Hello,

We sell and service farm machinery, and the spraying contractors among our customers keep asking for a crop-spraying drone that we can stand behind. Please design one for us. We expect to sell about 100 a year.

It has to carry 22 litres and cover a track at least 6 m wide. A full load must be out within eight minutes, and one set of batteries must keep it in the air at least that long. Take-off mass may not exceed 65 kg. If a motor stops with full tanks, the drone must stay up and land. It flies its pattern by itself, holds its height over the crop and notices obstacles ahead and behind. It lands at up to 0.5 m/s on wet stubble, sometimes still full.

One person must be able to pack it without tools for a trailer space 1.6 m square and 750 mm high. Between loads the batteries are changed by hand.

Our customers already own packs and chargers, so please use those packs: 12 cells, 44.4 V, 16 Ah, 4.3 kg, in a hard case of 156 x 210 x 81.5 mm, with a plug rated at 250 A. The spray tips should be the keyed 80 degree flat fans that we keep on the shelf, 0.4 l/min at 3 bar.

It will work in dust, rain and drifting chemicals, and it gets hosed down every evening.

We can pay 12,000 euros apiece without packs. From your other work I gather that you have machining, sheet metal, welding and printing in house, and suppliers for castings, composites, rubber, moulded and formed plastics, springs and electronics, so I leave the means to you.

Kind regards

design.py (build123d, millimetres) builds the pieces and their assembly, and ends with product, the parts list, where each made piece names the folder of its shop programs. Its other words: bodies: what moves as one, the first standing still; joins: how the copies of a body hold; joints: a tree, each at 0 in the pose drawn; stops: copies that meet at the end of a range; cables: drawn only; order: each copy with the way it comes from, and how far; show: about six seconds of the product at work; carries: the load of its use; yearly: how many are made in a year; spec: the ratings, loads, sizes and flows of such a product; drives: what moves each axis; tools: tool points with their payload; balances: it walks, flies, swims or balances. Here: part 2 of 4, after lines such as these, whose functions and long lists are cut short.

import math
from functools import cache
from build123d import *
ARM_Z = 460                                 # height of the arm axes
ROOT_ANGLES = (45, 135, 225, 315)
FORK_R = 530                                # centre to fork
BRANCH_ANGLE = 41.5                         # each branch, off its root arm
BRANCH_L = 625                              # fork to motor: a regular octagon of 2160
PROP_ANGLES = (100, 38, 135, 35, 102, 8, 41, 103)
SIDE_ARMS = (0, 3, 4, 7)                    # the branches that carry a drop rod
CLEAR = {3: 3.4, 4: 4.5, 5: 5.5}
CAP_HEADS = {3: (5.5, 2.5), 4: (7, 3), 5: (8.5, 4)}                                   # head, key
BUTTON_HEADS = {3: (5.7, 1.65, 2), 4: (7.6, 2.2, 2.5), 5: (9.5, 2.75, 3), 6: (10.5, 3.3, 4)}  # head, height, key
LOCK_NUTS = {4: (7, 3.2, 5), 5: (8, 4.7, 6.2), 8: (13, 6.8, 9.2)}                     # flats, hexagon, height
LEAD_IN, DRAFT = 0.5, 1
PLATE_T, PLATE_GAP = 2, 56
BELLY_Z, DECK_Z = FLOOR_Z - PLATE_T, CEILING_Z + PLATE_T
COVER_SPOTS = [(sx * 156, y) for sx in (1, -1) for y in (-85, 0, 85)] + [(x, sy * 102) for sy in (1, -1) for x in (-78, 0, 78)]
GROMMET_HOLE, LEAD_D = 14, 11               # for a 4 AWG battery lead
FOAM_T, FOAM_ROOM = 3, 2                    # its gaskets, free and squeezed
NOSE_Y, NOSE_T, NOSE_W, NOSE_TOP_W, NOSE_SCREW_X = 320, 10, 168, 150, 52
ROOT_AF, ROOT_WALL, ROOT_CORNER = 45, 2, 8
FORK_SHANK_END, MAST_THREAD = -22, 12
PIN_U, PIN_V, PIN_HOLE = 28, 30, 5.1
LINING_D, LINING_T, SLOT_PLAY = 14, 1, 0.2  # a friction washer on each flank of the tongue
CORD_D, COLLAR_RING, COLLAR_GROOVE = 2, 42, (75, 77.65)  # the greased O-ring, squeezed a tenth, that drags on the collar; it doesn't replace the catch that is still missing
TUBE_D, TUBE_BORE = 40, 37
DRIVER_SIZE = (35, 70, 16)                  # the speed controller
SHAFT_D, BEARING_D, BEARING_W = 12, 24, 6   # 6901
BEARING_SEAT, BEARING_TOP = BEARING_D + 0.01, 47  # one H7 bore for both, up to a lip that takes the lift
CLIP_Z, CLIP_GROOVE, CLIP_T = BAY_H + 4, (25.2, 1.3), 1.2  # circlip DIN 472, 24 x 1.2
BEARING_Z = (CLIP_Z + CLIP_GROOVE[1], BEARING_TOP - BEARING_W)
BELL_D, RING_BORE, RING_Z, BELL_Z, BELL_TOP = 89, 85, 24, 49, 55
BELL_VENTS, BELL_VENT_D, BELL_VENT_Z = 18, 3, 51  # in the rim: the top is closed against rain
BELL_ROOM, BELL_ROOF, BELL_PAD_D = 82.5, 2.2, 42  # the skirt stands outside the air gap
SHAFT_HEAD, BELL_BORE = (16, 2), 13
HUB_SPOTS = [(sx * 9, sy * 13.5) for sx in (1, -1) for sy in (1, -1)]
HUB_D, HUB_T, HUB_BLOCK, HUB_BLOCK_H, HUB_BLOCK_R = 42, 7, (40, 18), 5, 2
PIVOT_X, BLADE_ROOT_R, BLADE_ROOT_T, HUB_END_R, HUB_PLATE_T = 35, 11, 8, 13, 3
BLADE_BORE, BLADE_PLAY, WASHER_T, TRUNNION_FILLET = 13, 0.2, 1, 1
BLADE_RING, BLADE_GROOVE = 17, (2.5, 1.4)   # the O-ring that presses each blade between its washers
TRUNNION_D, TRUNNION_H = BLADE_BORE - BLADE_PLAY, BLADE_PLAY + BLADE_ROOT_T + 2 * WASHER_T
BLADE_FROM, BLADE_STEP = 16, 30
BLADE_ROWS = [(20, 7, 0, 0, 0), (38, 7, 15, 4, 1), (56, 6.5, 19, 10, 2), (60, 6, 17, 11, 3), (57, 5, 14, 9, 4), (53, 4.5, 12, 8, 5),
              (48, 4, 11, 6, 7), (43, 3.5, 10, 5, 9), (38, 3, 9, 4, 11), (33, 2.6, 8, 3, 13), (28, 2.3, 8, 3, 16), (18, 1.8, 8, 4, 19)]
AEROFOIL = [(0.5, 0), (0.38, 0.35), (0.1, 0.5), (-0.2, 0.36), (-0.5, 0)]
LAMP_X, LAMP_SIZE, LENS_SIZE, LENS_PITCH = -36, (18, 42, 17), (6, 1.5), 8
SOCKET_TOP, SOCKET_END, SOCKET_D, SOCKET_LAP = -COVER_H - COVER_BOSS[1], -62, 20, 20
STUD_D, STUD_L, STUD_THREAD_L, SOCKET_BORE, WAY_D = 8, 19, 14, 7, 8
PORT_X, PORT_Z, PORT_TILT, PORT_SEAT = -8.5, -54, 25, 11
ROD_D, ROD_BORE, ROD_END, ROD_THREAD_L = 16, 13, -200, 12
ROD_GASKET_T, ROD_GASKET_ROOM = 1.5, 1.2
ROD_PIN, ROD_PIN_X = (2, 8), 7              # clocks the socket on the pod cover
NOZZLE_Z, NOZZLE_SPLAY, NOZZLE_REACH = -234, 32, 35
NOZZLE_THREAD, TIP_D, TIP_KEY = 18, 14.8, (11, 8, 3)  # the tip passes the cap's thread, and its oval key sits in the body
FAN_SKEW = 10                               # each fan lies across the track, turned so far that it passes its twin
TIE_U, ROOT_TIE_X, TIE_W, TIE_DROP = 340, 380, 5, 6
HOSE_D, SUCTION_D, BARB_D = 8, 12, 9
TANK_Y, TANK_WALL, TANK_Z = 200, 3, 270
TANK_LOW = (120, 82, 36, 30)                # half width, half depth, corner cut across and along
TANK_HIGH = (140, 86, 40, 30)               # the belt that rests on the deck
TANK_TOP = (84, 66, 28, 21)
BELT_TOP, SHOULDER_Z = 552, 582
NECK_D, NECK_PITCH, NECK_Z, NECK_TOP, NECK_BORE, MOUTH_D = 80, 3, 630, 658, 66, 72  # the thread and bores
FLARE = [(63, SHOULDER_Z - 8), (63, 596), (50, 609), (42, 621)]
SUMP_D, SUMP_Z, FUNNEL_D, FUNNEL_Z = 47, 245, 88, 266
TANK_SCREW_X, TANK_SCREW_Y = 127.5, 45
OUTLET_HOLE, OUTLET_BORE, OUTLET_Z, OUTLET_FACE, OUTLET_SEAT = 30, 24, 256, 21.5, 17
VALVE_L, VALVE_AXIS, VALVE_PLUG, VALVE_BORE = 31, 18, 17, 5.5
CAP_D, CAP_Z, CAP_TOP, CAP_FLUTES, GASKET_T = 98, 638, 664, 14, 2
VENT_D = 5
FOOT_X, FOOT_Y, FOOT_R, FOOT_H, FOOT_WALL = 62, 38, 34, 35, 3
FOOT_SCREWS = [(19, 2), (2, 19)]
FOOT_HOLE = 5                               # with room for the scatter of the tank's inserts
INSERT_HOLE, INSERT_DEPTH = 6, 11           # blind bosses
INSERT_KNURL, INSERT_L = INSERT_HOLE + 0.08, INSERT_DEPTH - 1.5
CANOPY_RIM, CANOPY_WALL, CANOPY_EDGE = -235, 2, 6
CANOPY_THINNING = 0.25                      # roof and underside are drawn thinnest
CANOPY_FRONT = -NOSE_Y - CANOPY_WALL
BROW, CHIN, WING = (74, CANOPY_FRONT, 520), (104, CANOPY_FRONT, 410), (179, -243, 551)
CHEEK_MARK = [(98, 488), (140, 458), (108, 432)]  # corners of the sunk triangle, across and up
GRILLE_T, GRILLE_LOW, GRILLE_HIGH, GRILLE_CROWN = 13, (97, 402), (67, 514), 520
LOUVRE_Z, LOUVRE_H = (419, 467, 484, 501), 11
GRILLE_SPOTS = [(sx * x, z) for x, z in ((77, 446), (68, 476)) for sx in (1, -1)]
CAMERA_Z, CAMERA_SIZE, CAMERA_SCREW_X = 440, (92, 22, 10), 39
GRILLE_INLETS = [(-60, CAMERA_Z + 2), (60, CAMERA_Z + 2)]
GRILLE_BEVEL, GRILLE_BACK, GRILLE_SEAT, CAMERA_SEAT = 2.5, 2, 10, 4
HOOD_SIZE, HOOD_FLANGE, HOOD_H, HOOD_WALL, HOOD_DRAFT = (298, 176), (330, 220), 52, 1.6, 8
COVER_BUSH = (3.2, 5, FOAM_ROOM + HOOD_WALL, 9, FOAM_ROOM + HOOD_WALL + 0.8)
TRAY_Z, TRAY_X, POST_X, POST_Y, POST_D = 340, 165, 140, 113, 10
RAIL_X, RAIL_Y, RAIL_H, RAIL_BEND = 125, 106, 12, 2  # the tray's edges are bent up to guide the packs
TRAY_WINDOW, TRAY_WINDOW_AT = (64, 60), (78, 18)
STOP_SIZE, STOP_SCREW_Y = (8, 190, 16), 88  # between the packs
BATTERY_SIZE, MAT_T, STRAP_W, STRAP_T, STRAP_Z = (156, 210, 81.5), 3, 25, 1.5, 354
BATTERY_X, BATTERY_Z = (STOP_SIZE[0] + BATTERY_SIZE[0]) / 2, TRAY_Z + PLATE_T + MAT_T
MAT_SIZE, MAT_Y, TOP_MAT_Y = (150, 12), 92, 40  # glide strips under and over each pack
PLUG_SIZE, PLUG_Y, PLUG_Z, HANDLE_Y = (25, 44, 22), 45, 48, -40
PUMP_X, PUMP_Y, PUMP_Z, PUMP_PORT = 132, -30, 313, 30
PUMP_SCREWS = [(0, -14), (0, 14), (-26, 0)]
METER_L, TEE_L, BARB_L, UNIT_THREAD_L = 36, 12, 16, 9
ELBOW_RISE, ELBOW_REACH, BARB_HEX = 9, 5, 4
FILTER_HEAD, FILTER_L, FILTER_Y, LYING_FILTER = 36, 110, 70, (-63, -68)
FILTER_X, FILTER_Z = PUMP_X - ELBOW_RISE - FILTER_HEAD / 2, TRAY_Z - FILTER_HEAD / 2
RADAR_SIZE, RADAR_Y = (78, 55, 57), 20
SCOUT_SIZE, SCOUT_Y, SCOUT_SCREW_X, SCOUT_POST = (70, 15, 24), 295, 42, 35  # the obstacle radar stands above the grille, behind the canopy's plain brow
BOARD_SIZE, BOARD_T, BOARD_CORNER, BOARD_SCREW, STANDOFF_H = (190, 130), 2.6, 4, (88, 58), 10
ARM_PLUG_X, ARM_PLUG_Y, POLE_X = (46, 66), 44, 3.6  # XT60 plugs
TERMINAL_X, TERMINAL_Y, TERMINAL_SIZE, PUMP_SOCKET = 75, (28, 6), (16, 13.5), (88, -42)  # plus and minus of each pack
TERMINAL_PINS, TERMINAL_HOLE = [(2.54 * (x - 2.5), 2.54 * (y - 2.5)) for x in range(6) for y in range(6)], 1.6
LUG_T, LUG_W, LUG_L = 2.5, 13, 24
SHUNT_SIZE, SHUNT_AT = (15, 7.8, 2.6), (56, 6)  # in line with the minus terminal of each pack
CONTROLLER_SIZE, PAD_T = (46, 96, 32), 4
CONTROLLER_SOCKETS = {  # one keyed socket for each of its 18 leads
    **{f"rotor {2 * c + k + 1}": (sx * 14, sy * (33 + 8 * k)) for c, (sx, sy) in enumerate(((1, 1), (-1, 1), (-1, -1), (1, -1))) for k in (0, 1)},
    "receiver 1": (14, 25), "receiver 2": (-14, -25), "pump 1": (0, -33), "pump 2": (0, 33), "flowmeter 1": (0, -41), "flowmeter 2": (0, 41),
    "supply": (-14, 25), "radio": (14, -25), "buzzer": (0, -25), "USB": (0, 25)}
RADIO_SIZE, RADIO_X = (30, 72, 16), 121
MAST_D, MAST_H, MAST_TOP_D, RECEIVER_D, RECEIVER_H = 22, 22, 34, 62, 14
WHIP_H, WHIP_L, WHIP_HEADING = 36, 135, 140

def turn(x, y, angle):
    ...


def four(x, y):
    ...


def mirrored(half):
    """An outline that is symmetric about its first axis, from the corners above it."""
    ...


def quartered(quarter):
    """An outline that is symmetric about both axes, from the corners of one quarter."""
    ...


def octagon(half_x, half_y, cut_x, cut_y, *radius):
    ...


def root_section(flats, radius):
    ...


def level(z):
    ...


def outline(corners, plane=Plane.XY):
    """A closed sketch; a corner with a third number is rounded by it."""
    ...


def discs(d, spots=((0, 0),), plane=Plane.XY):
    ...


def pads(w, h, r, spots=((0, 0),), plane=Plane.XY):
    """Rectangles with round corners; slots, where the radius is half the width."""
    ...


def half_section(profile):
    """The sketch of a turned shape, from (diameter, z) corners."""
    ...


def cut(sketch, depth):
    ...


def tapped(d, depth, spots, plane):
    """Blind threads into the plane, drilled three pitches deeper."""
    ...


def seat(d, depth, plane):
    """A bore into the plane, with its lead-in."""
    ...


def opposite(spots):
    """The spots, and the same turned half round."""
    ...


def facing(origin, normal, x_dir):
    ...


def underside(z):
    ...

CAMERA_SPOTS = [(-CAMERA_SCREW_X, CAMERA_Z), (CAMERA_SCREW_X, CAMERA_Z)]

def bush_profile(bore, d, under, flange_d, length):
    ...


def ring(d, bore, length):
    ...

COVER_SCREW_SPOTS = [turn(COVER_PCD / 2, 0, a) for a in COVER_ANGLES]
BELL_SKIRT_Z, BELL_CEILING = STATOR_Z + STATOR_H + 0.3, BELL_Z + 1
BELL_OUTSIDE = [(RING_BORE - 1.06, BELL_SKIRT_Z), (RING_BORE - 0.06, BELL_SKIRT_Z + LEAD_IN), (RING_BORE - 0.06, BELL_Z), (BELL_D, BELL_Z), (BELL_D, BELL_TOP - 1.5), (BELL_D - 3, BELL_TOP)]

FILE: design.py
BELL_VENT_WAYS = [turn(1, 0, k * 360 / BELL_VENTS) for k in range(BELL_VENTS)]


def make_bell():
    with BuildPart() as bell:
        revolve(half_section([*BELL_OUTSIDE, (0, BELL_TOP), (0, BELL_SKIRT_Z)]), Axis.Z)
        cut(discs(BELL_ROOM, plane=level(BELL_SKIRT_Z)), BELL_TOP - BELL_ROOF - BELL_SKIRT_Z)
        extrude(discs(BELL_PAD_D, plane=level(BELL_CEILING)), amount=BELL_TOP - BELL_CEILING)  # takes the hub's screws
        extrude(discs(15.6, plane=level(BEARING_TOP)), amount=BELL_CEILING - BEARING_TOP)  # bears on the upper inner ring
        seat(BELL_BORE, BELL_TOP - BEARING_TOP, level(BELL_TOP))
        for x, y in BELL_VENT_WAYS:
            cut(discs(BELL_VENT_D, plane=Plane((x * BELL_D / 2, y * BELL_D / 2, BELL_VENT_Z), z_dir=(x, y, 0))), BELL_ROOM - BELL_D)
        cut(discs(3, HUB_SPOTS), BELL_TOP)
    return bell.part


SHAFT_SEAT, SHAFT_END = SHAFT_D + 0.006, BEARING_Z[0] + 0.3  # k5; it ends short, so that the screw clamps both inner rings
SHAFT_OUTSIDE = [(SHAFT_D - 1, SHAFT_END), (SHAFT_SEAT, SHAFT_END + LEAD_IN), (SHAFT_SEAT, BEARING_TOP + 0.3), (BELL_BORE + 0.04, BEARING_TOP + 1), (BELL_BORE + 0.04, BELL_TOP),
                 (SHAFT_HEAD[0], BELL_TOP), (SHAFT_HEAD[0], BELL_TOP + SHAFT_HEAD[1] - LEAD_IN), (SHAFT_HEAD[0] - 1, BELL_TOP + SHAFT_HEAD[1])]


def make_shaft():
    with BuildPart() as shaft:
        revolve(half_section([(0, SHAFT_OUTSIDE[0][1]), *SHAFT_OUTSIDE, (0, SHAFT_OUTSIDE[-1][1])]), Axis.Z)
        tapped(5, 11, [(0, 0)], underside(SHAFT_OUTSIDE[0][1]))
    return shaft.part


SLEEVE_BETWEEN = BEARING_Z[1] - BEARING_Z[0] - BEARING_W
INNER_SLEEVE, OUTER_SLEEVE = (15, SHAFT_D + 0.1, SLEEVE_BETWEEN), (BEARING_D - 0.15, 21, SLEEVE_BETWEEN)  # outside, bore, length


SLEEVE_RIB = (OUTER_SLEEVE[1] - 0.6, 2)     # centres the inner sleeve in the outer until the shaft is in: diameter, width


def make_inner_sleeve():
    with BuildPart() as sleeve:
        extrude(discs(INNER_SLEEVE[0]), amount=SLEEVE_BETWEEN)
        extrude(discs(SLEEVE_RIB[0], plane=level(SLEEVE_BETWEEN / 2)), amount=SLEEVE_RIB[1] / 2, both=True)
        cut(discs(INNER_SLEEVE[1]), SLEEVE_BETWEEN)
    return sleeve.part


def make_outer_sleeve():
    return ring(*OUTER_SLEEVE)


def make_inner_ring():
    return ring(15.8, SHAFT_D, BEARING_W)


def make_outer_ring():
    return ring(BEARING_D, 16.2, BEARING_W)


def make_circlip():
    with BuildPart() as clip:
        extrude(discs(CLIP_GROOVE[0]), amount=CLIP_T)
        cut(discs(20.8, [(0.4, 0)]), CLIP_T)
        extrude(discs(4, [(9.6, 3.8), (9.6, -3.8)]), amount=CLIP_T)
        cut(discs(2, [(9.6, 3.8), (9.6, -3.8)]), CLIP_T)
        cut(pads(8, 3, 0, [(11, 0)]), CLIP_T)
    return clip.part


def make_speed_controller():
    with BuildPart() as controller:
        extrude(pads(*DRIVER_SIZE[:2], 3), amount=-DRIVER_SIZE[2])
    return controller.part


def make_lamp():
    with BuildPart() as lamp:
        extrude(pads(*LAMP_SIZE[:2], 5, [(LAMP_X, 0)]), amount=-LAMP_SIZE[2])
        fillet(lamp.faces().sort_by(Axis.Z)[0].edges(), 4)
        extrude(discs(LENS_SIZE[0], [(LAMP_X, k * LENS_PITCH) for k in (-1, 0, 1)], level(-LAMP_SIZE[2])), amount=-LENS_SIZE[1])
        fillet(lamp.edges().group_by(Axis.Z)[0], 1.2)
        cut(discs(CLEAR[3], COVER_SCREW_SPOTS[2:]), -LAMP_SIZE[2])
        cut(discs(6, COVER_SCREW_SPOTS[2:], level(-10)), -LAMP_SIZE[2])
    return lamp.part


# ================================================================ propeller
PIVOT_SPOTS = [(PIVOT_X, 0), (-PIVOT_X, 0)]
STOP_X, STOP_Y = PIVOT_X - HUB_BLOCK[0] / 2 + HUB_BLOCK_R, HUB_BLOCK[1] / 2 - HUB_BLOCK_R
BLADE_FOLD = round(180 - math.degrees(math.atan2(STOP_Y, STOP_X) + math.asin((BLADE_ROOT_R + HUB_BLOCK_R) / math.hypot(STOP_X, STOP_Y))), 1)


def make_hub():
    """Each blade swings on a trunnion, on which its bolt clamps the hub plate; the block between them stops the fold.
    A blade's pull of 2 kN at full speed gives 50 MPa at the trunnion's rounded root."""
    with BuildPart() as hub:
        with BuildSketch() as plan:
            add(pads(2 * (PIVOT_X + HUB_END_R), 2 * HUB_END_R, HUB_END_R))
            Circle(HUB_D / 2)
            fillet(plan.vertices().filter_by(lambda v: abs(v.X) < HUB_D / 2 and abs(abs(v.Y) - HUB_END_R) < 0.01), 10)
        extrude(amount=HUB_T)
        extrude(pads(*HUB_BLOCK, HUB_BLOCK_R), amount=HUB_T + HUB_BLOCK_H)
        seat(SHAFT_HEAD[0] + 0.1, SHAFT_HEAD[1] + 0.5, underside(0))
        cut(discs(CLEAR[3], HUB_SPOTS), HUB_T)
        with BuildSketch(level(HUB_T)) as grooves, Locations(*PIVOT_SPOTS):
            Circle((BLADE_RING + CORD_D + BLADE_GROOVE[0]) / 2)
            Circle((BLADE_RING + CORD_D - BLADE_GROOVE[0]) / 2, mode=Mode.SUBTRACT)
        cut(grooves.sketch, -BLADE_GROOVE[1])
        extrude(discs(TRUNNION_D, PIVOT_SPOTS), amount=HUB_T + TRUNNION_H)
        chamfer(hub.edges().group_by(Axis.Z)[-1], 0.3)
        fillet(hub.edges().filter_by(GeomType.CIRCLE).filter_by(lambda e: abs(2 * e.radius - TRUNNION_D) < 0.01).group_by(Axis.Z)[0], TRUNNION_FILLET)
        tapped(5, 11, PIVOT_SPOTS, level(HUB_T + TRUNNION_H))
    return hub.part


def make_hub_plate():
    with BuildPart() as plate:
        with BuildSketch() as plan:
            add(discs(2 * HUB_END_R, PIVOT_SPOTS))
            Rectangle(2 * PIVOT_X, HUB_BLOCK[1])
            fillet(plan.vertices().filter_by(lambda v: abs(abs(v.Y) - HUB_BLOCK[1] / 2) < 0.01), 10)
            add(discs(CLEAR[5], PIVOT_SPOTS), mode=Mode.SUBTRACT)
        extrude(amount=HUB_PLATE_T)
    return plate.part


def blade(sense):
    """About its pivot, along x; sense is 1 where the rotor turns anticlockwise, seen from above."""
    with BuildPart() as body:
        for k, (chord, thick, pitch, swept, rise) in enumerate(BLADE_ROWS):
            with BuildSketch(Plane.YZ.offset(BLADE_FROM + k * BLADE_STEP)):
                middle = Vector(-sense * swept, BLADE_ROOT_T / 2 + rise - swept * math.tan(math.radians(pitch)))
                with BuildLine():
                    for face in (1, -1):
                        Spline(*[middle + turn(sense * chord * along, face * thick * across, sense * pitch) for along, across in AEROFOIL])
                make_face()
        loft()
        extrude(pads(2 * BLADE_ROOT_R + 18, 2 * BLADE_ROOT_R, BLADE_ROOT_R, [(9, 0)]), amount=BLADE_ROOT_T)
        cut(discs(BLADE_BORE), BLADE_ROOT_T)
    return body.part


def make_blade_ccw():
    return blade(1)


def make_blade_cw():
    return blade(-1)


# ================================================================ drop rod and nozzles
SOCKET_OUTSIDE = [(STUD_D - 1.4, SOCKET_TOP + STUD_L), (STUD_D, SOCKET_TOP + STUD_L - 0.7), (STUD_D, SOCKET_TOP),
                  (SOCKET_D, SOCKET_TOP), (SOCKET_D, SOCKET_END), (ROD_BORE - 0.15, SOCKET_END), (ROD_BORE - 0.15, SOCKET_END - SOCKET_LAP + LEAD_IN), (ROD_BORE - 1.15, SOCKET_END - SOCKET_LAP)]
SOCKET_WAY = PORT_Z + 5 - SOCKET_OUTSIDE[-1][1]


def make_rod_socket():
    with BuildPart() as socket:
        revolve(half_section([(0, SOCKET_OUTSIDE[0][1]), *SOCKET_OUTSIDE, (0, SOCKET_OUTSIDE[-1][1])]), Axis.Z)
        cut(discs(SOCKET_BORE, plane=level(SOCKET_OUTSIDE[-1][1])), SOCKET_WAY)
        cut(discs(PORT_SEAT, [(0, PORT_Z)], Plane.YZ.offset(PORT_X)), -SOCKET_D)  # flat for the fitting's seal
        cut(discs(6, [(0, PORT_Z)], Plane.YZ), -SOCKET_D)
        cut(discs(ROD_PIN[0] + 0.05, [(ROD_PIN_X, 0)], level(SOCKET_TOP)), -ROD_PIN[1] / 2)
    return socket.part


def make_drop_rod():
    return ring(ROD_D, ROD_BORE, SOCKET_END - ROD_END)


def make_rod_gasket():
    return ring(ROD_D - 0.4, WAY_D, ROD_GASKET_T)


def make_hose_fitting():
    """An angled push-in fitting for 8 mm hose; its M6 stud points to +x."""
    sleeve = Plane((-8, 0, 0), z_dir=(-math.cos(math.radians(PORT_TILT)), 0, math.sin(math.radians(PORT_TILT))))
    with BuildPart() as fitting:
        extrude(discs(6, plane=Plane.YZ), amount=5)
        extrude(discs(10, plane=Plane.YZ), amount=-10)
        revolve(sleeve * half_section([(0, 0), (7, 0), (7, 8), (14, 11), (14, 30), (11, 30), (11, 32), (14, 32), (14, 34), (0, 34)]), Axis(sleeve.origin, sleeve.z_dir))
        cut(discs(3.4, plane=Plane.YZ.offset(5)), -13.5)
        cut(discs(3.4, plane=sleeve.offset(-1)), 35)
        cut(discs(HOSE_D, plane=sleeve.offset(18)), 16)
    return fitting.part


def nozzle_place(side):
    """The mouth of one leg of the nozzle body; z points the way of the spray."""
    return Pos(0, 0, NOZZLE_Z) * Rot(0, 180 - side * NOZZLE_SPLAY, 0) * Pos(0, 0, NOZZLE_REACH)


def make_nozzle_body():
    """Its top is a union nut, so that the legs are set along the arm before it is tightened; nut and body are drawn as one"""
    top = ROD_END + ROD_THREAD_L
    with BuildPart() as body:
        revolve(half_section([(0, top), (22, top), (24, top - 2), (24, top - 15), (19, top - 17), (19, NOZZLE_Z + 6), (30, NOZZLE_Z + 3), (30, NOZZLE_Z - 8), (20, NOZZLE_Z - 14), (0, NOZZLE_Z - 14)]), Axis.Z)
        valve = Plane.XZ.shift_origin((0, 0, NOZZLE_Z + 20))
        revolve(valve * half_section([(0, 0), (17, 0), (17, 15), (29, 15), (29, 29), (25, 32), (0, 32)]), Axis(valve.origin, valve.z_dir))  # drip valve
        for side in (1, -1):
            extrude(discs(NOZZLE_THREAD, plane=Plane(nozzle_place(side))), amount=-NOZZLE_REACH + 4)
        cut(discs(ROD_D, plane=level(top)), -ROD_THREAD_L - ROD_GASKET_ROOM)
        cut(discs(WAY_D, plane=level(top)), NOZZLE_Z - 4 - top)
        for side in (1, -1):
            cut(discs(6, plane=Plane(nozzle_place(side))), -NOZZLE_REACH)
            cut(pads(TIP_KEY[0] + 0.2, TIP_KEY[1] + 0.2, TIP_KEY[1], plane=Plane(nozzle_place(side) * Rot(0, 0, FAN_SKEW))), -TIP_KEY[2] - 0.2)
    return body.part


def make_nozzle_cap():
    with BuildPart() as cap:
        revolve(half_section([(0, -6), (23, -6), (30, -2), (30, 9), (20, 14), (0, 14)]), Axis.Z)
        extrude(pads(38, 6, 3, plane=level(1)), amount=8)
        cut(discs(NOZZLE_THREAD, plane=level(-6)), 7)
        cut(discs(TIP_D + 0.2), 12)
        cut(discs(11), 14)
    return cap.part


def make_nozzle_tip():
    """An 80 degree flat fan tip; slit, fan and key lie along x."""
    with BuildPart() as tip:
        extrude(pads(*TIP_KEY[:2], TIP_KEY[1]), amount=-TIP_KEY[2])
        cut(discs(6), -TIP_KEY[2])
        revolve(half_section([(6, 0), (TIP_D, 0), (TIP_D, 12), (10.8, 12), (10.8, 18), (8, 20), (1, 20), (1, 17), (6, 14)]), Axis.Z)
        cut(pads(12, 1.2, 0, plane=level(18.5)), 2)
    return tip.part


def hose_tie(section, across):
    """A band round an arm, with a loop for the hose below it."""
    loop = [(0, -across / 2 - TIE_DROP)]
    with BuildPart() as tie:
        with BuildSketch():
            add(section)
            offset(amount=1.2)
            add(discs(HOSE_D + 2.8, loop))
            add([section, discs(HOSE_D + 0.4, loop)], mode=Mode.SUBTRACT)
        extrude(amount=TIE_W / 2, both=True)
    return tie.part


def make_hose_tie():
    return hose_tie(discs(TUBE_D), TUBE_D)


def make_root_tie():
    return hose_tie(outline(root_section(ROOT_AF, ROOT_CORNER)), ROOT_AF)


# ================================================================ tanks
FOOT_SPOTS = [spot for x, y in FOOT_SCREWS for spot in four(FOOT_X + x, FOOT_Y + y)]
INSERT_SPOTS = [(*spot, DECK_Z) for spot in four(TANK_SCREW_X, TANK_SCREW_Y)] + [(*spot, TANK_Z) for spot in FOOT_SPOTS]


@cache
def tank_body(inset):
    """The closed tank as it leaves the mould, or the room inside it. The wall runs unbroken over the blind bosses of the inserts."""
    def rounded(rows, edge):
        with BuildPart() as block:
            loft([outline(octagon(x - edge, y - edge, cx - 0.6 * edge, cy - 0.5 * edge), level(z)) for z, (x, y, cx, cy) in rows], ruled=True)
            offset(amount=edge - inset, kind=Kind.ARC)
        return block.part

    with BuildPart() as tank:
        add(rounded([(TANK_Z + 10, TANK_LOW), (DECK_Z + 20, TANK_LOW)], 10))
        add(rounded([(DECK_Z + 6, TANK_HIGH), (BELT_TOP - 3, TANK_HIGH), (SHOULDER_Z - 6, TANK_TOP)], 6))
        if inset:  # the wall keeps its thickness round the inside corners at belt and neck
            x, y, cx, cy = TANK_LOW
            with BuildSketch(level(DECK_Z + 0.55 * inset)) as waist:
                add(outline(octagon(x - 10, y - 10, cx - 6, cy - 5)))
                offset(amount=9.9 - inset)
            extrude(waist.sketch, amount=0.7 * inset, taper=-45)
            extrude(discs(2 * FLARE[0][0] - 0.6 * inset, plane=level(SHOULDER_Z - 1.1 * inset)), amount=0.8 * inset, taper=45)
        neck = [(r - inset, z - inset / 3) for r, z in FLARE] + [(NECK_D / 2 - inset, NECK_Z - inset), (0, NECK_Z - inset), (0, SHOULDER_Z - 8)]
        revolve(outline([(*p, 20) if 1 < k < 4 else p for k, p in enumerate(neck)], Plane.XZ), Axis.Z)
        funnel = [(0, TANK_Z + 6), (FUNNEL_D / 2, TANK_Z + 6), (FUNNEL_D / 2, TANK_Z + inset), (SUMP_D / 2, FUNNEL_Z + inset), (0, FUNNEL_Z + inset)]
        revolve(outline(funnel, Plane.XZ), Axis.Z)
        for spot in INSERT_SPOTS:
            boss = [(0, -1), (INSERT_HOLE / 2 + inset, -1), (INSERT_HOLE / 2 + inset, INSERT_DEPTH + inset, *[inset] * (inset > 0)), (0, INSERT_DEPTH + inset)]
            revolve(Pos(spot) * outline(boss, Plane.XZ), Axis(spot, (0, 0, 1)), mode=Mode.SUBTRACT)
    return tank.part


def make_tank():
    with BuildPart() as tank:
        add(tank_body(0))
        add(tank_body(TANK_WALL), mode=Mode.SUBTRACT)
        cut(discs(MOUTH_D, plane=level(NECK_Z)), -TANK_WALL - 1)
        cut(discs(OUTLET_HOLE, plane=level(FUNNEL_Z)), TANK_WALL + 1)
    return tank.part


NECK_RELIEF = (NECK_D - 4, NECK_Z + 2, NECK_Z + 7)   # diameter, from, to
NECK_OUTSIDE = [(NECK_D - 4, NECK_TOP), (NECK_D, NECK_TOP - 2), (NECK_D, NECK_RELIEF[2]), NECK_RELIEF[::2], NECK_RELIEF[:2], (NECK_D, NECK_RELIEF[1]),
                (NECK_D, NECK_Z), (MOUTH_D, NECK_Z), (MOUTH_D, NECK_Z - TANK_WALL)]


def make_tank_neck():
    """Spin-welded into the tank's mouth."""
    with BuildPart() as neck:
        revolve(half_section([*NECK_OUTSIDE, (NECK_BORE, NECK_Z - TANK_WALL), (NECK_BORE, NECK_TOP)]), Axis.Z)
    return neck.part


CAP_CEILING = NECK_TOP + GASKET_T - 0.3
CAP_OUTSIDE = [(CAP_D - 2, CAP_Z), (CAP_D, CAP_Z + 1), (CAP_D, CAP_TOP - 2), (CAP_D - 4, CAP_TOP)]
CAP_INSIDE = [(NECK_D + 2, CAP_Z), (NECK_D, CAP_Z + 1), (NECK_D, CAP_CEILING - 6), (NECK_D + 0.6, CAP_CEILING - 6), (NECK_D + 0.6, CAP_CEILING), (VENT_D, CAP_CEILING), (VENT_D, CAP_TOP)]
CAP_FLUTE_D, CAP_FLUTE_R = 14, CAP_D / 2 + 5


def make_tank_cap():
    with BuildPart() as cap:
        revolve(half_section(CAP_OUTSIDE + CAP_INSIDE[::-1]), Axis.Z)
        with BuildSketch(level(CAP_Z + 4)):
            with PolarLocations(CAP_FLUTE_R, CAP_FLUTES):
                Circle(CAP_FLUTE_D / 2)
        extrude(amount=CAP_TOP - CAP_Z, mode=Mode.SUBTRACT)
    return cap.part


def make_vent_valve():
    """A duckbill that lets air into the tank and no liquid out."""
    with BuildPart() as valve:
        revolve(half_section([(3, CAP_TOP + 1), (9, CAP_TOP + 1), (9, CAP_TOP), (VENT_D, CAP_TOP), (VENT_D, CAP_CEILING), (VENT_D + 1.2, CAP_CEILING),
                              (2, CAP_CEILING - 7), (0, CAP_CEILING - 7), (0, CAP_CEILING - 6), (3, CAP_CEILING)]), Axis.Z)
    return valve.part


def make_cap_gasket():
    return ring(NECK_D - 1, NECK_BORE - 2, GASKET_T)


OUTLET_OUTSIDE = [(SUMP_D - 6, SUMP_Z), (SUMP_D, SUMP_Z + 3), (SUMP_D, FUNNEL_Z), (OUTLET_HOLE, FUNNEL_Z), (OUTLET_HOLE, FUNNEL_Z + TANK_WALL)]
OUTLET_FLOOR = OUTLET_Z - 6.5
OUTLET_PLANE = facing((0, -OUTLET_FACE, OUTLET_Z), (0, -1, 0), (1, 0, 0))


def make_tank_outlet():
    """The sump, welded under the tank's lowest point; the valve screws into its side, level with its floor."""
    with BuildPart() as outlet:
        revolve(half_section([(0, SUMP_Z), *OUTLET_OUTSIDE, (OUTLET_BORE, OUTLET_OUTSIDE[-1][1]), (OUTLET_BORE, OUTLET_FLOOR), (0, OUTLET_FLOOR)]), Axis.Z)
        cut(discs(OUTLET_SEAT, plane=OUTLET_PLANE), SUMP_D)
        cut(discs(12, plane=OUTLET_PLANE), -OUTLET_FACE)
    return outlet.part


BARB = [(BARB_D, 0), (BARB_D, 11), (10, 11), (8.4, BARB_L), (0, BARB_L)]
VALVE_SPINDLE = Plane.YZ.shift_origin((0, 0, VALVE_AXIS))


def make_valve_body():
    """Along z from the sump, with y up: the barb leads to the filter, and the spout below is the drain."""
    with BuildPart() as body:
        revolve(half_section([(0, -8), (12, -8), (12, 0), (14, 0), (14, VALVE_L), *[(d, VALVE_L + z) for d, z in BARB]]), Axis.Z)
        extrude(key_socket(14, 0), amount=5)
        extrude(discs(VALVE_PLUG + 5, plane=VALVE_SPINDLE), amount=9, both=True)
        extrude(discs(BARB_D, [(0, VALVE_AXIS)], Plane.XZ), amount=20)
        extrude(discs(VALVE_PLUG + 0.1, plane=VALVE_SPINDLE), amount=6.05, both=True, mode=Mode.SUBTRACT)
        cut(discs(6.1, plane=VALVE_SPINDLE), 9)
        cut(discs(VALVE_BORE, plane=level(-8)), VALVE_L + BARB_L + 8)
        cut(discs(VALVE_BORE, [(0, VALVE_AXIS)], Plane.XZ), 20)
    return body.part


def make_valve_plug():
    """T-ported: as drawn it feeds the filter, at 45 degrees it is shut, and at 90 it drains the tank."""
    with BuildPart() as plug:
        extrude(discs(VALVE_PLUG, plane=VALVE_SPINDLE), amount=6, both=True)
        extrude(discs(6, plane=VALVE_SPINDLE), amount=10)
        extrude(pads(8, 20, 4, [(0, -6)], VALVE_SPINDLE.offset(9.5)), amount=7)
        cut(discs(VALVE_BORE), 2 * VALVE_AXIS)
        cut(discs(VALVE_BORE, [(0, VALVE_AXIS)], Plane.XZ), -VALVE_PLUG)
    return plug.part


def make_tank_insert():
    """Heat-set into a blind boss, pilot first; its two knurls, 6.3 over the teeth, are drawn at their mean diameter"""
    pilot = INSERT_HOLE - 0.1
    with BuildPart() as insert:
        revolve(half_section([(4, 0), (INSERT_KNURL, 0), (INSERT_KNURL, 3), (pilot, 3), (pilot, 4.5), (INSERT_KNURL, 4.5), (INSERT_KNURL, 7.5), (pilot, 8), (pilot, INSERT_L), (4, INSERT_L)]), Axis.Z)
    return insert.part


def foot_body(inset):
    """The foot as a solid, or with the wall as inset, its hollow, which is open on the three inner sides."""
    r, cut_from = FOOT_R - inset, -10 - inset
    with BuildPart() as body:
        extrude(outline([(cut_from, 14), (14, cut_from), (r, cut_from), (r, r, r - 0.5), (cut_from, r)], level(-inset)), amount=inset - FOOT_H, taper=-DRAFT)
        if inset:
            fillet(body.faces().sort_by(Axis.Z)[-1].edges().filter_by(lambda e: max(tuple(e.center())) > 0.7 * r and min(e.center().X, e.center().Y) > cut_from + 1), inset / 2)
    return body.part


def foot_hollow():
    return foot_body(FOOT_WALL) & foot_body(0)


def make_tank_foot():
    with BuildPart() as foot:
        add(foot_body(0))
        add(foot_body(FOOT_WALL), mode=Mode.SUBTRACT)
        cut(discs(FOOT_HOLE, FOOT_SCREWS), -FOOT_WALL)
    return foot.part

# ================================================================ covers
def facet(*corners):
    """The plane through three corners of the canopy, facing outward."""
    a, b, c = map(Vector, corners)
    normal = (b - a).cross(c - a).normalized()
    return Plane(a, z_dir=normal * math.copysign(1, normal.dot(a - Vector(0, CANOPY_RIM, 480))))


CHEEK = facet(BROW, CHIN, WING)
CANOPY_FACETS = [
    CHEEK,
    facet((0, CANOPY_FRONT, 410), CHIN, BROW),                                  # front
    facet((0, CANOPY_FRONT, 526), BROW, (0, -305, 555)),                        # forehead
    facet(BROW, WING, (72, -303, 552)),                                         # bevel over the cheek
    facet((0, -305, 555), (0, CANOPY_RIM, 561), (179, CANOPY_RIM, 555)),        # roof
    facet(WING, (180, CANOPY_RIM, 551), (166, CANOPY_RIM, 436)),                # side
    facet((166, CANOPY_RIM, 436), (161, -270, 450), (104, CANOPY_FRONT, 414)),  # jaw
    facet((0, CANOPY_FRONT, 409), (104, CANOPY_FRONT, 409), (0, CANOPY_RIM, 402)),  # underside
]
CANOPY_CHIN_CUT = [(sx * x, *rest) for sx in (1, -1) for x, *rest in [(174, CANOPY_RIM + 15), (113, -292, 6), (92, -NOSE_Y + 8, 6)][::sx]]
CANOPY_CHIN_TOP = 434
CANOPY_TANK_CUT = octagon(TANK_HIGH[0] + 2, TANK_HIGH[1] + 2, *TANK_HIGH[2:], 8)
CAMERA_HOLE = 12                            # passes the lead's plug


def cheek_mark(inset):
    """The sunk triangle in the right cheek, as a tapered block."""
    n, o = CHEEK.z_dir, CHEEK.origin
    corners = [CHEEK.to_local_coords(Vector(x, o.Y - (n.X * (x - o.X) + n.Z * (z - o.Z)) / n.Y, z)) for x, z in CHEEK_MARK]
    with BuildPart() as mark:
        with BuildSketch(CHEEK.offset(1 - inset)):
            add(outline([(c.X, c.Y) for c in corners]))
            offset(amount=2 + inset / 4, kind=Kind.INTERSECTION)
        extrude(amount=-2.6, taper=55)
    return mark.part


@cache
def canopy_body(inset, rim=CANOPY_RIM):
    """The canopy as a solid, or with the wall as inset, the tool that it is formed on."""
    with BuildPart() as body:
        with Locations((0, -280, 480)):
            Box(420, 160, 220)
        for plane in CANOPY_FACETS:
            for side in (1, -1):
                origin, normal = plane.offset(CANOPY_THINNING * (inset > 0) * abs(plane.z_dir.Z) - CANOPY_EDGE).origin, plane.z_dir
                if side > 0 or abs(normal.X) > 1e-6:
                    split(bisect_by=Plane((side * origin.X, origin.Y, origin.Z), z_dir=(side * normal.X, normal.Y, normal.Z)), keep=Keep.BOTTOM)
        offset(amount=CANOPY_EDGE - inset, kind=Kind.ARC)
        split(bisect_by=Plane.XZ.offset(-rim), keep=Keep.TOP)
        add([cheek_mark(inset), cheek_mark(inset).mirror(Plane.YZ)], mode=Mode.SUBTRACT)
    return body.part


def make_canopy():
    front = Plane.XZ.offset(-CANOPY_FRONT)
    with BuildPart() as canopy:
        add(canopy_body(0))
        add(canopy_body(CANOPY_WALL, CANOPY_RIM + 1), mode=Mode.SUBTRACT)
        cut(outline(CANOPY_TANK_CUT, Plane((0, -TANK_Y, 530))), 40)
        cut(outline(CANOPY_CHIN_CUT, level(CANOPY_CHIN_TOP)), -40)
        cut(discs(CLEAR[4], GRILLE_SPOTS + CAMERA_SPOTS, front), -CANOPY_WALL)
        cut(discs(CAMERA_HOLE, [(0, CAMERA_Z + 4)], front), -CANOPY_WALL)
    return canopy.part


def make_grille():
    """Seen from the front: y is the height, z stands out from the canopy."""
    (low_x, low_z), (high_x, high_z) = GRILLE_LOW, GRILLE_HIGH
    half_width = lambda z: low_x + (high_x - low_x) * (z - low_z) / (high_z - low_z)
    front = level(GRILLE_T)
    with BuildPart() as grille:
        extrude(outline([(low_x, low_z, 4), (high_x, high_z, 5), (0, GRILLE_CROWN, 30), (-high_x, high_z, 5), (-low_x, low_z, 4), (0, low_z + 5, 30)]), amount=GRILLE_T)
        chamfer(grille.faces().sort_by(Axis.Z)[-1].edges(), GRILLE_BEVEL)
        for z in LOUVRE_Z:
            x, low, high = half_width(z) - 16, z - LOUVRE_H / 2 - 2, z + LOUVRE_H / 2 - 2
            cut(outline([(x, low, 2.4), (x - 3, high, 2.4), (0, high + 3, 20), (3 - x, high, 2.4), (-x, low, 2.4), (0, low + 3, 20)], front), GRILLE_BACK - GRILLE_T)
        cut(pads(CAMERA_SIZE[0] + 0.6, CAMERA_SIZE[1] + 0.6, CAMERA_SIZE[1], [(0, CAMERA_Z)], front), CAMERA_SEAT - GRILLE_T)
        cut(pads(13, 20, 3, GRILLE_INLETS, front), GRILLE_BACK - GRILLE_T)
        cut(discs(CLEAR[3], GRILLE_SPOTS + CAMERA_SPOTS), GRILLE_T)
        cut(discs(6.5, GRILLE_SPOTS, level(GRILLE_SEAT)), GRILLE_T)
        cut(discs(CAMERA_HOLE, [(0, CAMERA_Z + 4)]), GRILLE_T)
    return grille.part


def make_camera():
    """A pilot-view camera between two lamps."""
    w, h, t = CAMERA_SIZE
    screws = [(-CAMERA_SCREW_X, 0), (CAMERA_SCREW_X, 0)]
    with BuildPart() as camera:
        extrude(pads(w, h, h), amount=t + 2)
        cut(pads(w - 6, h - 6, h, plane=level(t)), 2)
        cut(discs(CLEAR[3], screws), t)
    return camera.part


def make_camera_glass():
    with BuildPart() as glass:
        extrude(pads(66, CAMERA_SIZE[1] - 8, 7), amount=1)
        extrude(discs(12, [(-23, 0), (0, 0), (23, 0)]), amount=2)
    return glass.part


@cache
def hood_body(inset):
    with BuildPart() as body:
        extrude(pads(HOOD_SIZE[0] - 2 * inset, HOOD_SIZE[1] - 2 * inset, 24 - inset), amount=HOOD_H - inset, taper=HOOD_DRAFT)
        fillet(body.faces().sort_by(Axis.Z)[-1].edges(), 12 - inset)
    return body.part


USB_SPOT, USB_D, HOOD_HOLE = (-RADIO_X + 10, 0), 12, 5.5
HOOD_Z = DECK_Z + FOAM_ROOM


def make_centre_cover():
    with BuildPart() as cover:
        extrude(pads(*HOOD_FLANGE, 0), amount=HOOD_WALL)
        add(hood_body(0))
        add(hood_body(HOOD_WALL), mode=Mode.SUBTRACT)
        cut(discs(HOOD_HOLE, COVER_SPOTS), HOOD_WALL)
        cut(discs(USB_D, [USB_SPOT]), HOOD_H)
    return cover.part


def make_cover_gasket():
    with BuildPart() as gasket:
        extrude(pads(*HOOD_FLANGE, 3), amount=FOAM_T)
        cut(pads(*HOOD_SIZE, 24), FOAM_T)
        cut(discs(HOOD_HOLE, COVER_SPOTS), FOAM_T)
    return gasket.part


def make_cover_bush():
    """Sets the gasket's squeeze, and lets the screw clamp the top plate on its spacer."""
    with BuildPart() as bush:
        revolve(half_section(bush_profile(*COVER_BUSH)), Axis.Z)
    return bush.part


# ================================================================ battery bay, pumps and sensors
PUMP_PLACES = [Pos(PUMP_X, PUMP_Y, PUMP_Z), Pos(-PUMP_X, PUMP_Y, PUMP_Z) * Rot(0, 180, 0)]  # the second is rolled over, so that both inlets face +y
FILTER_PLACES = [Pos(FILTER_X, FILTER_Y, FILTER_Z) * Rot(0, 0, 90), Pos(*LYING_FILTER, FILTER_Z) * Rot(0, -90, 0) * Rot(0, 0, 180)]  # each has its inlet at its own +y
FILTER_SCREW_Y, RADAR_SCREW_X = 10, 30
TRAY_SCREW_SPOTS = ([(side * (PUMP_X + x), PUMP_Y + y) for side in (1, -1) for x, y in PUMP_SCREWS]
                    + [(FILTER_X + s * FILTER_SCREW_Y, FILTER_Y) for s in (1, -1)] + [(LYING_FILTER[0], LYING_FILTER[1] + s * FILTER_SCREW_Y) for s in (1, -1)]
                    + [(s * RADAR_SCREW_X, RADAR_Y + 12) for s in (1, -1)])
STOP_SPOTS = opposite([(0, STOP_SCREW_Y)])
RAIL_ROOT, PACK_CORNER = RAIL_Y - RAIL_BEND, POST_D / 2


def tray_sketch(rail_edge):
    """The tray's floor, out to where the rails begin; or its blank, out to their edge."""
    with BuildSketch() as sketch:
        add(outline(quartered([(TRAY_X, POST_Y - 16, 10), (POST_X + 9, POST_Y + 8, 6), (POST_X - 9, POST_Y + 8, 5), (POST_X - 9, RAIL_ROOT - 5, 2.5), (RAIL_X, RAIL_ROOT - 5, 2.5), (RAIL_X, rail_edge)])))
        add(pads(*TRAY_WINDOW, 10, [(side * TRAY_WINDOW_AT[0], TRAY_WINDOW_AT[1]) for side in (1, -1)]), mode=Mode.SUBTRACT)
        add([discs(CLEAR[4], four(POST_X, POST_Y)), discs(CLEAR[3], TRAY_SCREW_SPOTS + STOP_SPOTS)], mode=Mode.SUBTRACT)
    return sketch.sketch


def make_tray():
    with BuildPart() as tray:
        extrude(tray_sketch(RAIL_ROOT), amount=PLATE_T)
        with BuildSketch(Plane.YZ) as rails:
            add(pads(2 * (RAIL_Y + PLATE_T), 3 * RAIL_H, RAIL_BEND + PLATE_T, [(0, 1.5 * RAIL_H)]))
            add([pads(2 * RAIL_Y, 3 * RAIL_H, RAIL_BEND, [(0, 1.5 * RAIL_H + PLATE_T)]), pads(2 * RAIL_ROOT, RAIL_H, 0), pads(3 * RAIL_Y, 4 * RAIL_H, 0, [(0, 3 * RAIL_H)])], mode=Mode.SUBTRACT)
        extrude(rails.sketch, amount=RAIL_X, both=True)
    return tray.part


def make_battery_stop():
    with BuildPart() as stop:
        extrude(pads(*STOP_SIZE[:2], 0), amount=STOP_SIZE[2])
        cut(discs(3, STOP_SPOTS), STOP_SIZE[2])
    return stop.part


def make_battery():
    w, d, h = BATTERY_SIZE
    with BuildPart() as battery:
        extrude(pads(w, d, PACK_CORNER), amount=h)
        chamfer(battery.edges().filter_by(Plane.XY), 2)
        cut(pads(PLUG_SIZE[1] - 6, PLUG_SIZE[2] - 6, 4, [(PLUG_Y, PLUG_Z)], Plane.YZ.offset(w / 2)), -12)
        with BuildSketch(level(PLUG_Z)) as handle:
            add(pads(48, 96, 10, [(w / 2, HANDLE_Y)]))
            add(pads(38, 84, 6, [(w / 2, HANDLE_Y)]), mode=Mode.SUBTRACT)
        extrude(handle.sketch, amount=14)
    return battery.part


def make_battery_mat():
    with BuildPart() as mat:
        extrude(pads(*MAT_SIZE, 6), amount=-MAT_T)
    return mat.part


def make_battery_plug():
    with BuildPart() as plug:
        extrude(pads(PLUG_SIZE[1] - 6, PLUG_SIZE[2] - 6, 4, plane=Plane.YZ), amount=-12)
        extrude(pads(*PLUG_SIZE[1:], 4, plane=Plane.YZ), amount=PLUG_SIZE[0])
    return plug.part


def make_strap():
    """Runs from post to post across a pack's outer end, and draws it against the stop."""
    posts = [(POST_X, POST_Y), (POST_X, -POST_Y)]
    corner = (BATTERY_X + BATTERY_SIZE[0] / 2 - PACK_CORNER, BATTERY_SIZE[1] / 2 - PACK_CORNER)
    with BuildPart() as strap:
        with BuildSketch():
            for reach, mode in ((PACK_CORNER + STRAP_T, Mode.ADD), (PACK_CORNER, Mode.SUBTRACT)):
                add(offset(outline(mirrored([corner, posts[0]])), amount=reach, mode=Mode.PRIVATE), mode=mode)
            add(pads(2 * POST_X, 3 * POST_Y, 0), mode=Mode.SUBTRACT)
            add(discs(POST_D + 2 * STRAP_T + 0.4, posts))
            add(discs(POST_D, posts), mode=Mode.SUBTRACT)
        extrude(amount=STRAP_W)
    return strap.part


def make_grommet():
    with BuildPart() as grommet:
        revolve(half_section([(LEAD_D, -1.5), (GROMMET_HOLE - 1, -1.5), (GROMMET_HOLE + 1.2, 0), (GROMMET_HOLE, 0), (GROMMET_HOLE, PLATE_T), (GROMMET_HOLE + 3, PLATE_T),
                              (GROMMET_HOLE + 3, PLATE_T + 1.5), (LEAD_D, PLATE_T + 1.5)]), Axis.Z)
    return grommet.part


def make_pump():
    """Head and crank case of a diaphragm pump, with the stator of its motor toward -x, the inlet toward +y, and a tapped foot above and below."""
    top = TRAY_Z - PUMP_Z
    with BuildPart() as pump:
        extrude(pads(44, 2 * top - 6, 9, plane=Plane.YZ.offset(-16)), amount=34)
        for side in (1, -1):
            extrude(pads(48, 38, 4, [(-8, 0)], level(side * top)), amount=-side * 9)
        extrude(discs(44, plane=Plane.YZ.offset(-16)), amount=-22)
        extrude(discs(36, plane=Plane.YZ.offset(-38)), amount=-20)
        extrude(discs(18, plane=Plane.XZ), amount=PUMP_PORT, both=True)
        cut(discs(6.1, plane=Plane.YZ.offset(-58)), 34)
        for side in (1, -1):
            cut(discs(12, plane=Plane.XZ.offset(side * PUMP_PORT)), -side * 9)
            cut(discs(3, PUMP_SCREWS, level(side * top)), -side * UNIT_THREAD_L)
    return pump.part


def make_pump_rotor():
    with BuildPart() as rotor:
        extrude(discs(43, plane=Plane.YZ.offset(-39)), amount=-24)
        cut(discs(37, plane=Plane.YZ.offset(-39)), -19.2)
        extrude(discs(6, plane=Plane.YZ.offset(-60)), amount=35)
        cut(discs(6, [turn(12, 0, 60 * k) for k in range(6)], Plane.YZ.offset(-57)), -6)
    return rotor.part


def make_hose_barb():
    """Along z, from a port."""
    with BuildPart() as barb:
        revolve(half_section([(0, -8), (12, -8), (12, 0), *BARB]), Axis.Z)
        extrude(key_socket(14, 0), amount=BARB_HEX)
        cut(discs(6, plane=level(-8)), BARB_L + 8)
    return barb.part


ELBOW_BARB = Pos(ELBOW_REACH, 0, ELBOW_RISE) * Rot(0, 90, 0)


def make_hose_elbow():
    """Along z, from a port; its barb swivels, and points to +x."""
    with BuildPart() as elbow:
        revolve(half_section([(0, -8), (12, -8), (12, ELBOW_RISE + 6), (0, ELBOW_RISE + 6)]), Axis.Z)
        extrude(key_socket(14, 0), amount=2.5)
        revolve(ELBOW_BARB * half_section([(0, -2), (BARB_D, -2), *BARB[1:]]), Axis((0, 0, ELBOW_RISE), (1, 0, 0)))
        cut(discs(7, plane=level(-8)), ELBOW_RISE + 12)
        cut(discs(6, [(0, ELBOW_RISE)], Plane.YZ), ELBOW_REACH + BARB_L)
    return elbow.part


LINK_L = FILTER_Y - ELBOW_REACH - PUMP_Y - PUMP_PORT - 2 * BARB_HEX


def make_link_hose():
    """From the upright filter to its pump, which is pushed onto it before it is screwed to the tray."""
    return ring(SUCTION_D, BARB_D - 0.4, LINK_L)


def make_hose_end():
    """The stretch of a suction hose that lies on a barb; the rest is listed with the cables"""
    return ring(SUCTION_D, BARB_D - 0.4, BARB_L - BARB_HEX)


def make_hose_clamp():
    with BuildPart() as clamp:
        with BuildSketch():
            add([discs(SUCTION_D + 0.8), pads(4, 5, 1, [(SUCTION_D / 2 + 1.5, 0)])])
            add([discs(SUCTION_D - 0.2), pads(5, 4, 0.5, [(SUCTION_D / 2 + 0.5, 0)])], mode=Mode.SUBTRACT)
        extrude(amount=6)
    return clamp.part


def make_flowmeter():
    """Along z, from the pump's port."""
    with BuildPart() as meter:
        revolve(half_section([(0, -8), (12, -8), (12, 0), (17, 0), (17, METER_L), (0, METER_L)]), Axis.Z)
        extrude(discs(28, [(0, METER_L / 2)], Plane.XZ), amount=11, both=True)
        cut(discs(7, plane=level(-8)), METER_L + 8)
        cut(discs(12, plane=level(METER_L)), -8)
    return meter.part


def make_tee():
    """A push-in tee with one mouth along z and one along x."""
    with BuildPart() as tee:
        revolve(half_section([(0, -7), (12, -7), (12, 0), (15, 0), (15, 2 * TEE_L + 3), (0, 2 * TEE_L + 3)]), Axis.Z)
        extrude(discs(14, [(0, TEE_L - 3)], Plane.YZ), amount=20)
        cut(discs(HOSE_D, plane=level(-7)), 3 * TEE_L)
        cut(discs(HOSE_D - 0.2, [(0, TEE_L - 3)], Plane.YZ), 20)
    return tee.part


FILTER_PORT, FILTER_PORT_Z, FILTER_NECK = FILTER_HEAD / 2, PUMP_Z - FILTER_Z, 22


def make_filter_head():
    half = FILTER_HEAD / 2
    screws = [(0, -FILTER_SCREW_Y), (0, FILTER_SCREW_Y)]
    with BuildPart() as head:
        extrude(pads(FILTER_HEAD, FILTER_HEAD - 6, 5, plane=level(-half)), amount=FILTER_HEAD)
        extrude(discs(16, [(0, FILTER_PORT_Z)], Plane.XZ), amount=FILTER_PORT, both=True)
        extrude(discs(28, plane=level(-half)), amount=-14)
        extrude(discs(12, [(0, FILTER_PORT_Z)], Plane.XZ), amount=FILTER_PORT, both=True, mode=Mode.SUBTRACT)
        cut(discs(16), -half - 14)
        cut(discs(FILTER_NECK, plane=level(-half - 14)), 9)
        cut(discs(3, screws, level(half)), -UNIT_THREAD_L)
        cut(discs(3, [(y, 0) for _, y in screws], Plane.YZ.offset(-half)), UNIT_THREAD_L)
    return head.part


def make_filter_nut():
    return ring(FILTER_HEAD - 1, 28, 13)


def make_filter_bowl():
    length = FILTER_L - FILTER_HEAD - 14
    with BuildPart() as bowl:
        revolve(half_section([(16, 8), (FILTER_NECK, 8), (FILTER_NECK, 0), (32, 0), (31, 3 - length), (27, -length), (0, -length), (0, 3 - length), (26, 3 - length), (26, -3), (16, -3)]), Axis.Z)
        extrude(discs(17, plane=level(3 - length)), amount=length - 3)  # the 80 mesh screen
        cut(discs(16), 3 - length)
    return bowl.part


def make_altitude_radar():
    w, d, h = RADAR_SIZE
    with BuildPart() as radar:
        extrude(pads(w, d, 5), amount=-h)
        chamfer(radar.faces().sort_by(Axis.Z)[0].edges(), 2)
        cut(discs(3, [(-RADAR_SCREW_X, 12), (RADAR_SCREW_X, 12)]), -UNIT_THREAD_L)
    return radar.part


def make_obstacle_radar():
    w, d, h = SCOUT_SIZE
    with BuildPart() as radar:
        extrude(pads(w, d, 3), amount=h)
        extrude(pads(2 * SCOUT_SCREW_X + 12, d - 2, 5), amount=3)
        cut(discs(CLEAR[4], [(-SCOUT_SCREW_X, 0), (SCOUT_SCREW_X, 0)]), 3)
    return radar.part


# ================================================================ electronics
ARM_PLUG_SPOTS = [(sx * ARM_PLUG_X[(k + corner) % 2 == 0], sy * ARM_PLUG_Y) for corner, (sx, sy) in enumerate(four(1, 1)) for k in (0, 1)]


def make_power_board():
    with BuildPart() as board:
        extrude(pads(*BOARD_SIZE, BOARD_CORNER), amount=BOARD_T)
        cut(discs(3.2, four(*BOARD_SCREW)), BOARD_T)
        cut(discs(4.5, [(x + pole * POLE_X, y) for x, y in ARM_PLUG_SPOTS for pole in (1, -1)]), BOARD_T)
        cut(discs(TERMINAL_HOLE, opposite([(TERMINAL_X + x, pole_y + y) for pole_y in TERMINAL_Y for x, y in TERMINAL_PINS])), BOARD_T)
    return board.part


def xt60(grow):
    return outline(mirrored([(7.8 + grow, 4 + grow), (-5.3 - grow, 4 + grow), (-7.8 - grow, 1.5)]))


def make_arm_socket():
    with BuildPart() as socket:
        extrude(xt60(0), amount=16)
        cut(level(8) * xt60(-0.8), 8)
    return socket.part


def make_arm_plug():
    with BuildPart() as plug:
        extrude(xt60(0), amount=8)
        extrude(xt60(-0.8), amount=-7.5)
    return plug.part


def hexagon_spacer(flats, thread, length):
    with BuildPart() as spacer:
        extrude(key_socket(flats, 0), amount=length)
        cut(discs(thread), length)
    return spacer.part


def make_standoff():
    return hexagon_spacer(5.5, 3, STANDOFF_H)


def make_radar_post():
    return hexagon_spacer(7, 4, SCOUT_POST)


def make_battery_terminal():
    with BuildPart() as terminal:
        extrude(pads(TERMINAL_SIZE[0], TERMINAL_SIZE[0], 1), amount=TERMINAL_SIZE[1])
        extrude(pads(1, 1, 0, TERMINAL_PINS), amount=-BOARD_T - 1.5)
        cut(discs(6, plane=level(TERMINAL_SIZE[1])), -UNIT_THREAD_L)
    return terminal.part


def make_current_shunt():
    """Reads the current of one pack."""
    with BuildPart() as shunt:
        extrude(pads(*SHUNT_SIZE[:2], 0), amount=SHUNT_SIZE[2])
    return shunt.part


def make_battery_lug():
    with BuildPart() as lug:
        extrude(pads(LUG_L, LUG_W, 6, [(LUG_L / 2 - 7, 0)]), amount=LUG_T)
        extrude(discs(LEAD_D + 1, [(0, LUG_T + LEAD_D / 2)], Plane.YZ.offset(LUG_L)), amount=-14)
        cut(discs(6.4), LUG_T)
    return lug.part


def make_flight_controller():
    w, d, h = CONTROLLER_SIZE
    with BuildPart() as controller:
        extrude(pads(w, d, 4), amount=h / 2)
        extrude(pads(38, 38, 3), amount=h)
        cut(pads(10, 4, 0, CONTROLLER_SOCKETS.values(), level(h / 2)), -5)
    return controller.part


def make_damping_pad():
    with BuildPart() as pad:
        extrude(pads(40, 24, 3), amount=PAD_T)
    return pad.part


def make_radio():
    with BuildPart() as radio:
        extrude(pads(*RADIO_SIZE[:2], 3), amount=RADIO_SIZE[2])
        extrude(discs(6, [(0, 8)], Plane.XZ), amount=RADIO_SIZE[1] / 2 + 8)
    return radio.part


def make_buzzer():
    with BuildPart() as buzzer:
        extrude(discs(24), amount=10)
        cut(discs(3, plane=level(8)), 2)
    return buzzer.part


def make_usb_port():
    with BuildPart() as port:
        revolve(half_section([(0, -14), (USB_D, -14), (USB_D, 0), (17, 0), (16, 3), (0, 3)]), Axis.Z)
        cut(pads(7, 2, 0.5, plane=level(3)), -6)
    return port.part


def make_panel_nut():
    with BuildPart() as nut:
        extrude(key_socket(15, 0), amount=-3)
        cut(discs(USB_D), -3)
    return nut.part


MAST_OUTSIDE = [(MAST_THREAD - 1.6, -10), (MAST_THREAD, -9.2), (MAST_THREAD, -3), (MAST_THREAD - 2.2, -3), (MAST_THREAD - 2.2, 0), (MAST_D, 0), (MAST_D, MAST_H - 9), (MAST_TOP_D, MAST_H - 3), (MAST_TOP_D, MAST_H)]
MAST_BORE = 7.6                             # passes the receiver's four-way JST GH plug


def make_receiver_mast():
    with BuildPart() as mast:
        revolve(half_section([*MAST_OUTSIDE, (MAST_BORE, MAST_H), (MAST_BORE, MAST_OUTSIDE[0][1])]), Axis.Z)
    return mast.part


def make_receiver():
    with BuildPart() as receiver:
        extrude(discs(RECEIVER_D), amount=RECEIVER_H)
        fillet(receiver.faces().sort_by(Axis.Z)[-1].edges(), 8)
        fillet(receiver.faces().sort_by(Axis.Z)[0].edges(), 3)
    return receiver.part


def make_antenna():
    whip = Plane((0, 0, WHIP_H - 5), z_dir=(math.cos(math.radians(3)), 0, -math.sin(math.radians(3))))
    with BuildPart() as antenna:
        revolve(half_section([(0, -9), (MAST_THREAD, -9), (MAST_THREAD, 0), (17, 0), (17, 6), (11, 6), (11, WHIP_H), (0, WHIP_H)]), Axis.Z)
        revolve(whip * half_section([(0, 0), (8, 0), (9, 20), (12, 45), (5, WHIP_L), (0, WHIP_L)]), Axis(whip.origin, whip.z_dir))
    return antenna.part


def make_beacon():
    with BuildPart() as beacon:
        extrude(discs(36), amount=14)
        fillet(beacon.faces().sort_by(Axis.Z)[-1].edges(), 7)
        extrude(discs(MAST_THREAD), amount=-9)
    return beacon.part


def make_blanking_screw():
    with BuildPart() as plug:
        revolve(half_section([(0, -9), (MAST_THREAD, -9), (MAST_THREAD, 0), (17, 0), (17, 2), (15, 3), (0, 3)]), Axis.Z)
        cut(key_socket(6, 3), -5)
    return plug.part


# ================================================================ standard parts
def key_socket(flats, z):
    with BuildSketch(level(z)) as socket:
        RegularPolygon(flats / 2, 6, major_radius=False)
    return socket.sketch


@cache
def make_cap_screw(d, length):
    head, key = CAP_HEADS[d]
    with BuildPart() as screw:
        revolve(half_section([(0, -length), (d, -length), (d, 0), (head, 0), (head, 0.9 * d), (0.9 * head, d), (0, d)]), Axis.Z)
        cut(key_socket(key, d), -0.55 * d)
    return screw.part


@cache
def make_button_screw(d, length):
    head, height, key = BUTTON_HEADS[d]
    with BuildPart() as screw:
        revolve(half_section([(0, -length), (d, -length), (d, 0), (head, 0), (head, 0.15 * height), (0.8 * head, 0.65 * height), (1.25 * key, height), (0, height)]), Axis.Z)
        cut(key_socket(key, height), -0.6 * height)
    return screw.part


def make_dowel(d, length):
    with BuildPart() as dowel:
        revolve(half_section([(0, 0), (0.8 * d, 0), (d, 0.1 * d), (d, length - 0.1 * d), (0.8 * d, length), (0, length)]), Axis.Z)
    return dowel.part


@cache
def make_lock_nut(d):
    flats, body, height = LOCK_NUTS[d]
    with BuildPart() as nut:
        extrude(key_socket(flats, 0), amount=body)
        extrude(discs(flats - 0.5), amount=height)
        cut(discs(d), height)
    return nut.part


def make_hinge_washer():
    return ring(LINING_D, 5.3, LINING_T)


def make_blade_washer():
    return ring(2 * BLADE_ROOT_R, BLADE_BORE + TRUNNION_FILLET, WASHER_T)


def make_o_ring(bore):
    with BuildPart() as o_ring:
        Torus((bore + CORD_D) / 2, CORD_D / 2)
    return o_ring.part


def make_shaft_washer():
    return ring(15, 5.3, 1.2)


# ================================================================ where the copies stand
FLIP, ALONG, FORWARD = Rot(180, 0, 0), Rot(0, 90, 0), Rot(90, 0, 0)   # z turned down, to +x, to -y
HALVES = [Location(), Rot(0, 0, 180)]
ARMS = range(8)
SIDE = [-1, 1] * 4                          # which way a branch leaves its root arm, and folds
SENSE = [1, -1] * 4                         # 1: the rotor turns anticlockwise, seen from above
ROTOR_ANGLES = [PROP_ANGLES[k] - ROOT_ANGLES[k // 2] - SIDE[k] * BRANCH_ANGLE for k in ARMS]
CORNERS = [Rot(0, 0, a) * Pos(0, 0, ARM_Z) for a in ROOT_ANGLES]
FORKS = [c * Pos(FORK_R, 0, 0) for c in CORNERS]
BRANCHES = [FORKS[k // 2] * Rot(0, 0, SIDE[k] * BRANCH_ANGLE) for k in ARMS]
ELBOWS = [BRANCHES[k] * (FLIP if SIDE[k] < 0 else Location()) for k in ARMS]
PINS = [BRANCHES[k] * Pos(PIN_U, SIDE[k] * PIN_V, 0) for k in ARMS]
PODS = [b * Pos(BRANCH_L, 0, 0) for b in BRANCHES]
ROTORS = [PODS[k] * Rot(0, 0, ROTOR_ANGLES[k]) for k in ARMS]
PIVOTS = [r * half * Pos(PIVOT_X, 0, 0) for r in ROTORS for half in HALVES]
RODS = [PODS[k] for k in SIDE_ARMS]
NOZZLES = [r * nozzle_place(side) for r in RODS for side in (1, -1)]
TANKS = [half * Pos(0, TANK_Y, 0) for half in HALVES]
GRILLES = [half * Pos(0, CANOPY_FRONT, 0) * FORWARD for half in HALVES]
BATTERIES = [half * Pos(BATTERY_X, 0, BATTERY_Z) for half in HALVES]
SPOUTS = [e * ALONG for e in ELBOWS]
METERS = [Pos(side * PUMP_X, PUMP_Y - PUMP_PORT, PUMP_Z) * FORWARD * half for side, half in zip((1, -1), HALVES)]
VALVES = [t * Location(OUTLET_PLANE) for t in TANKS]
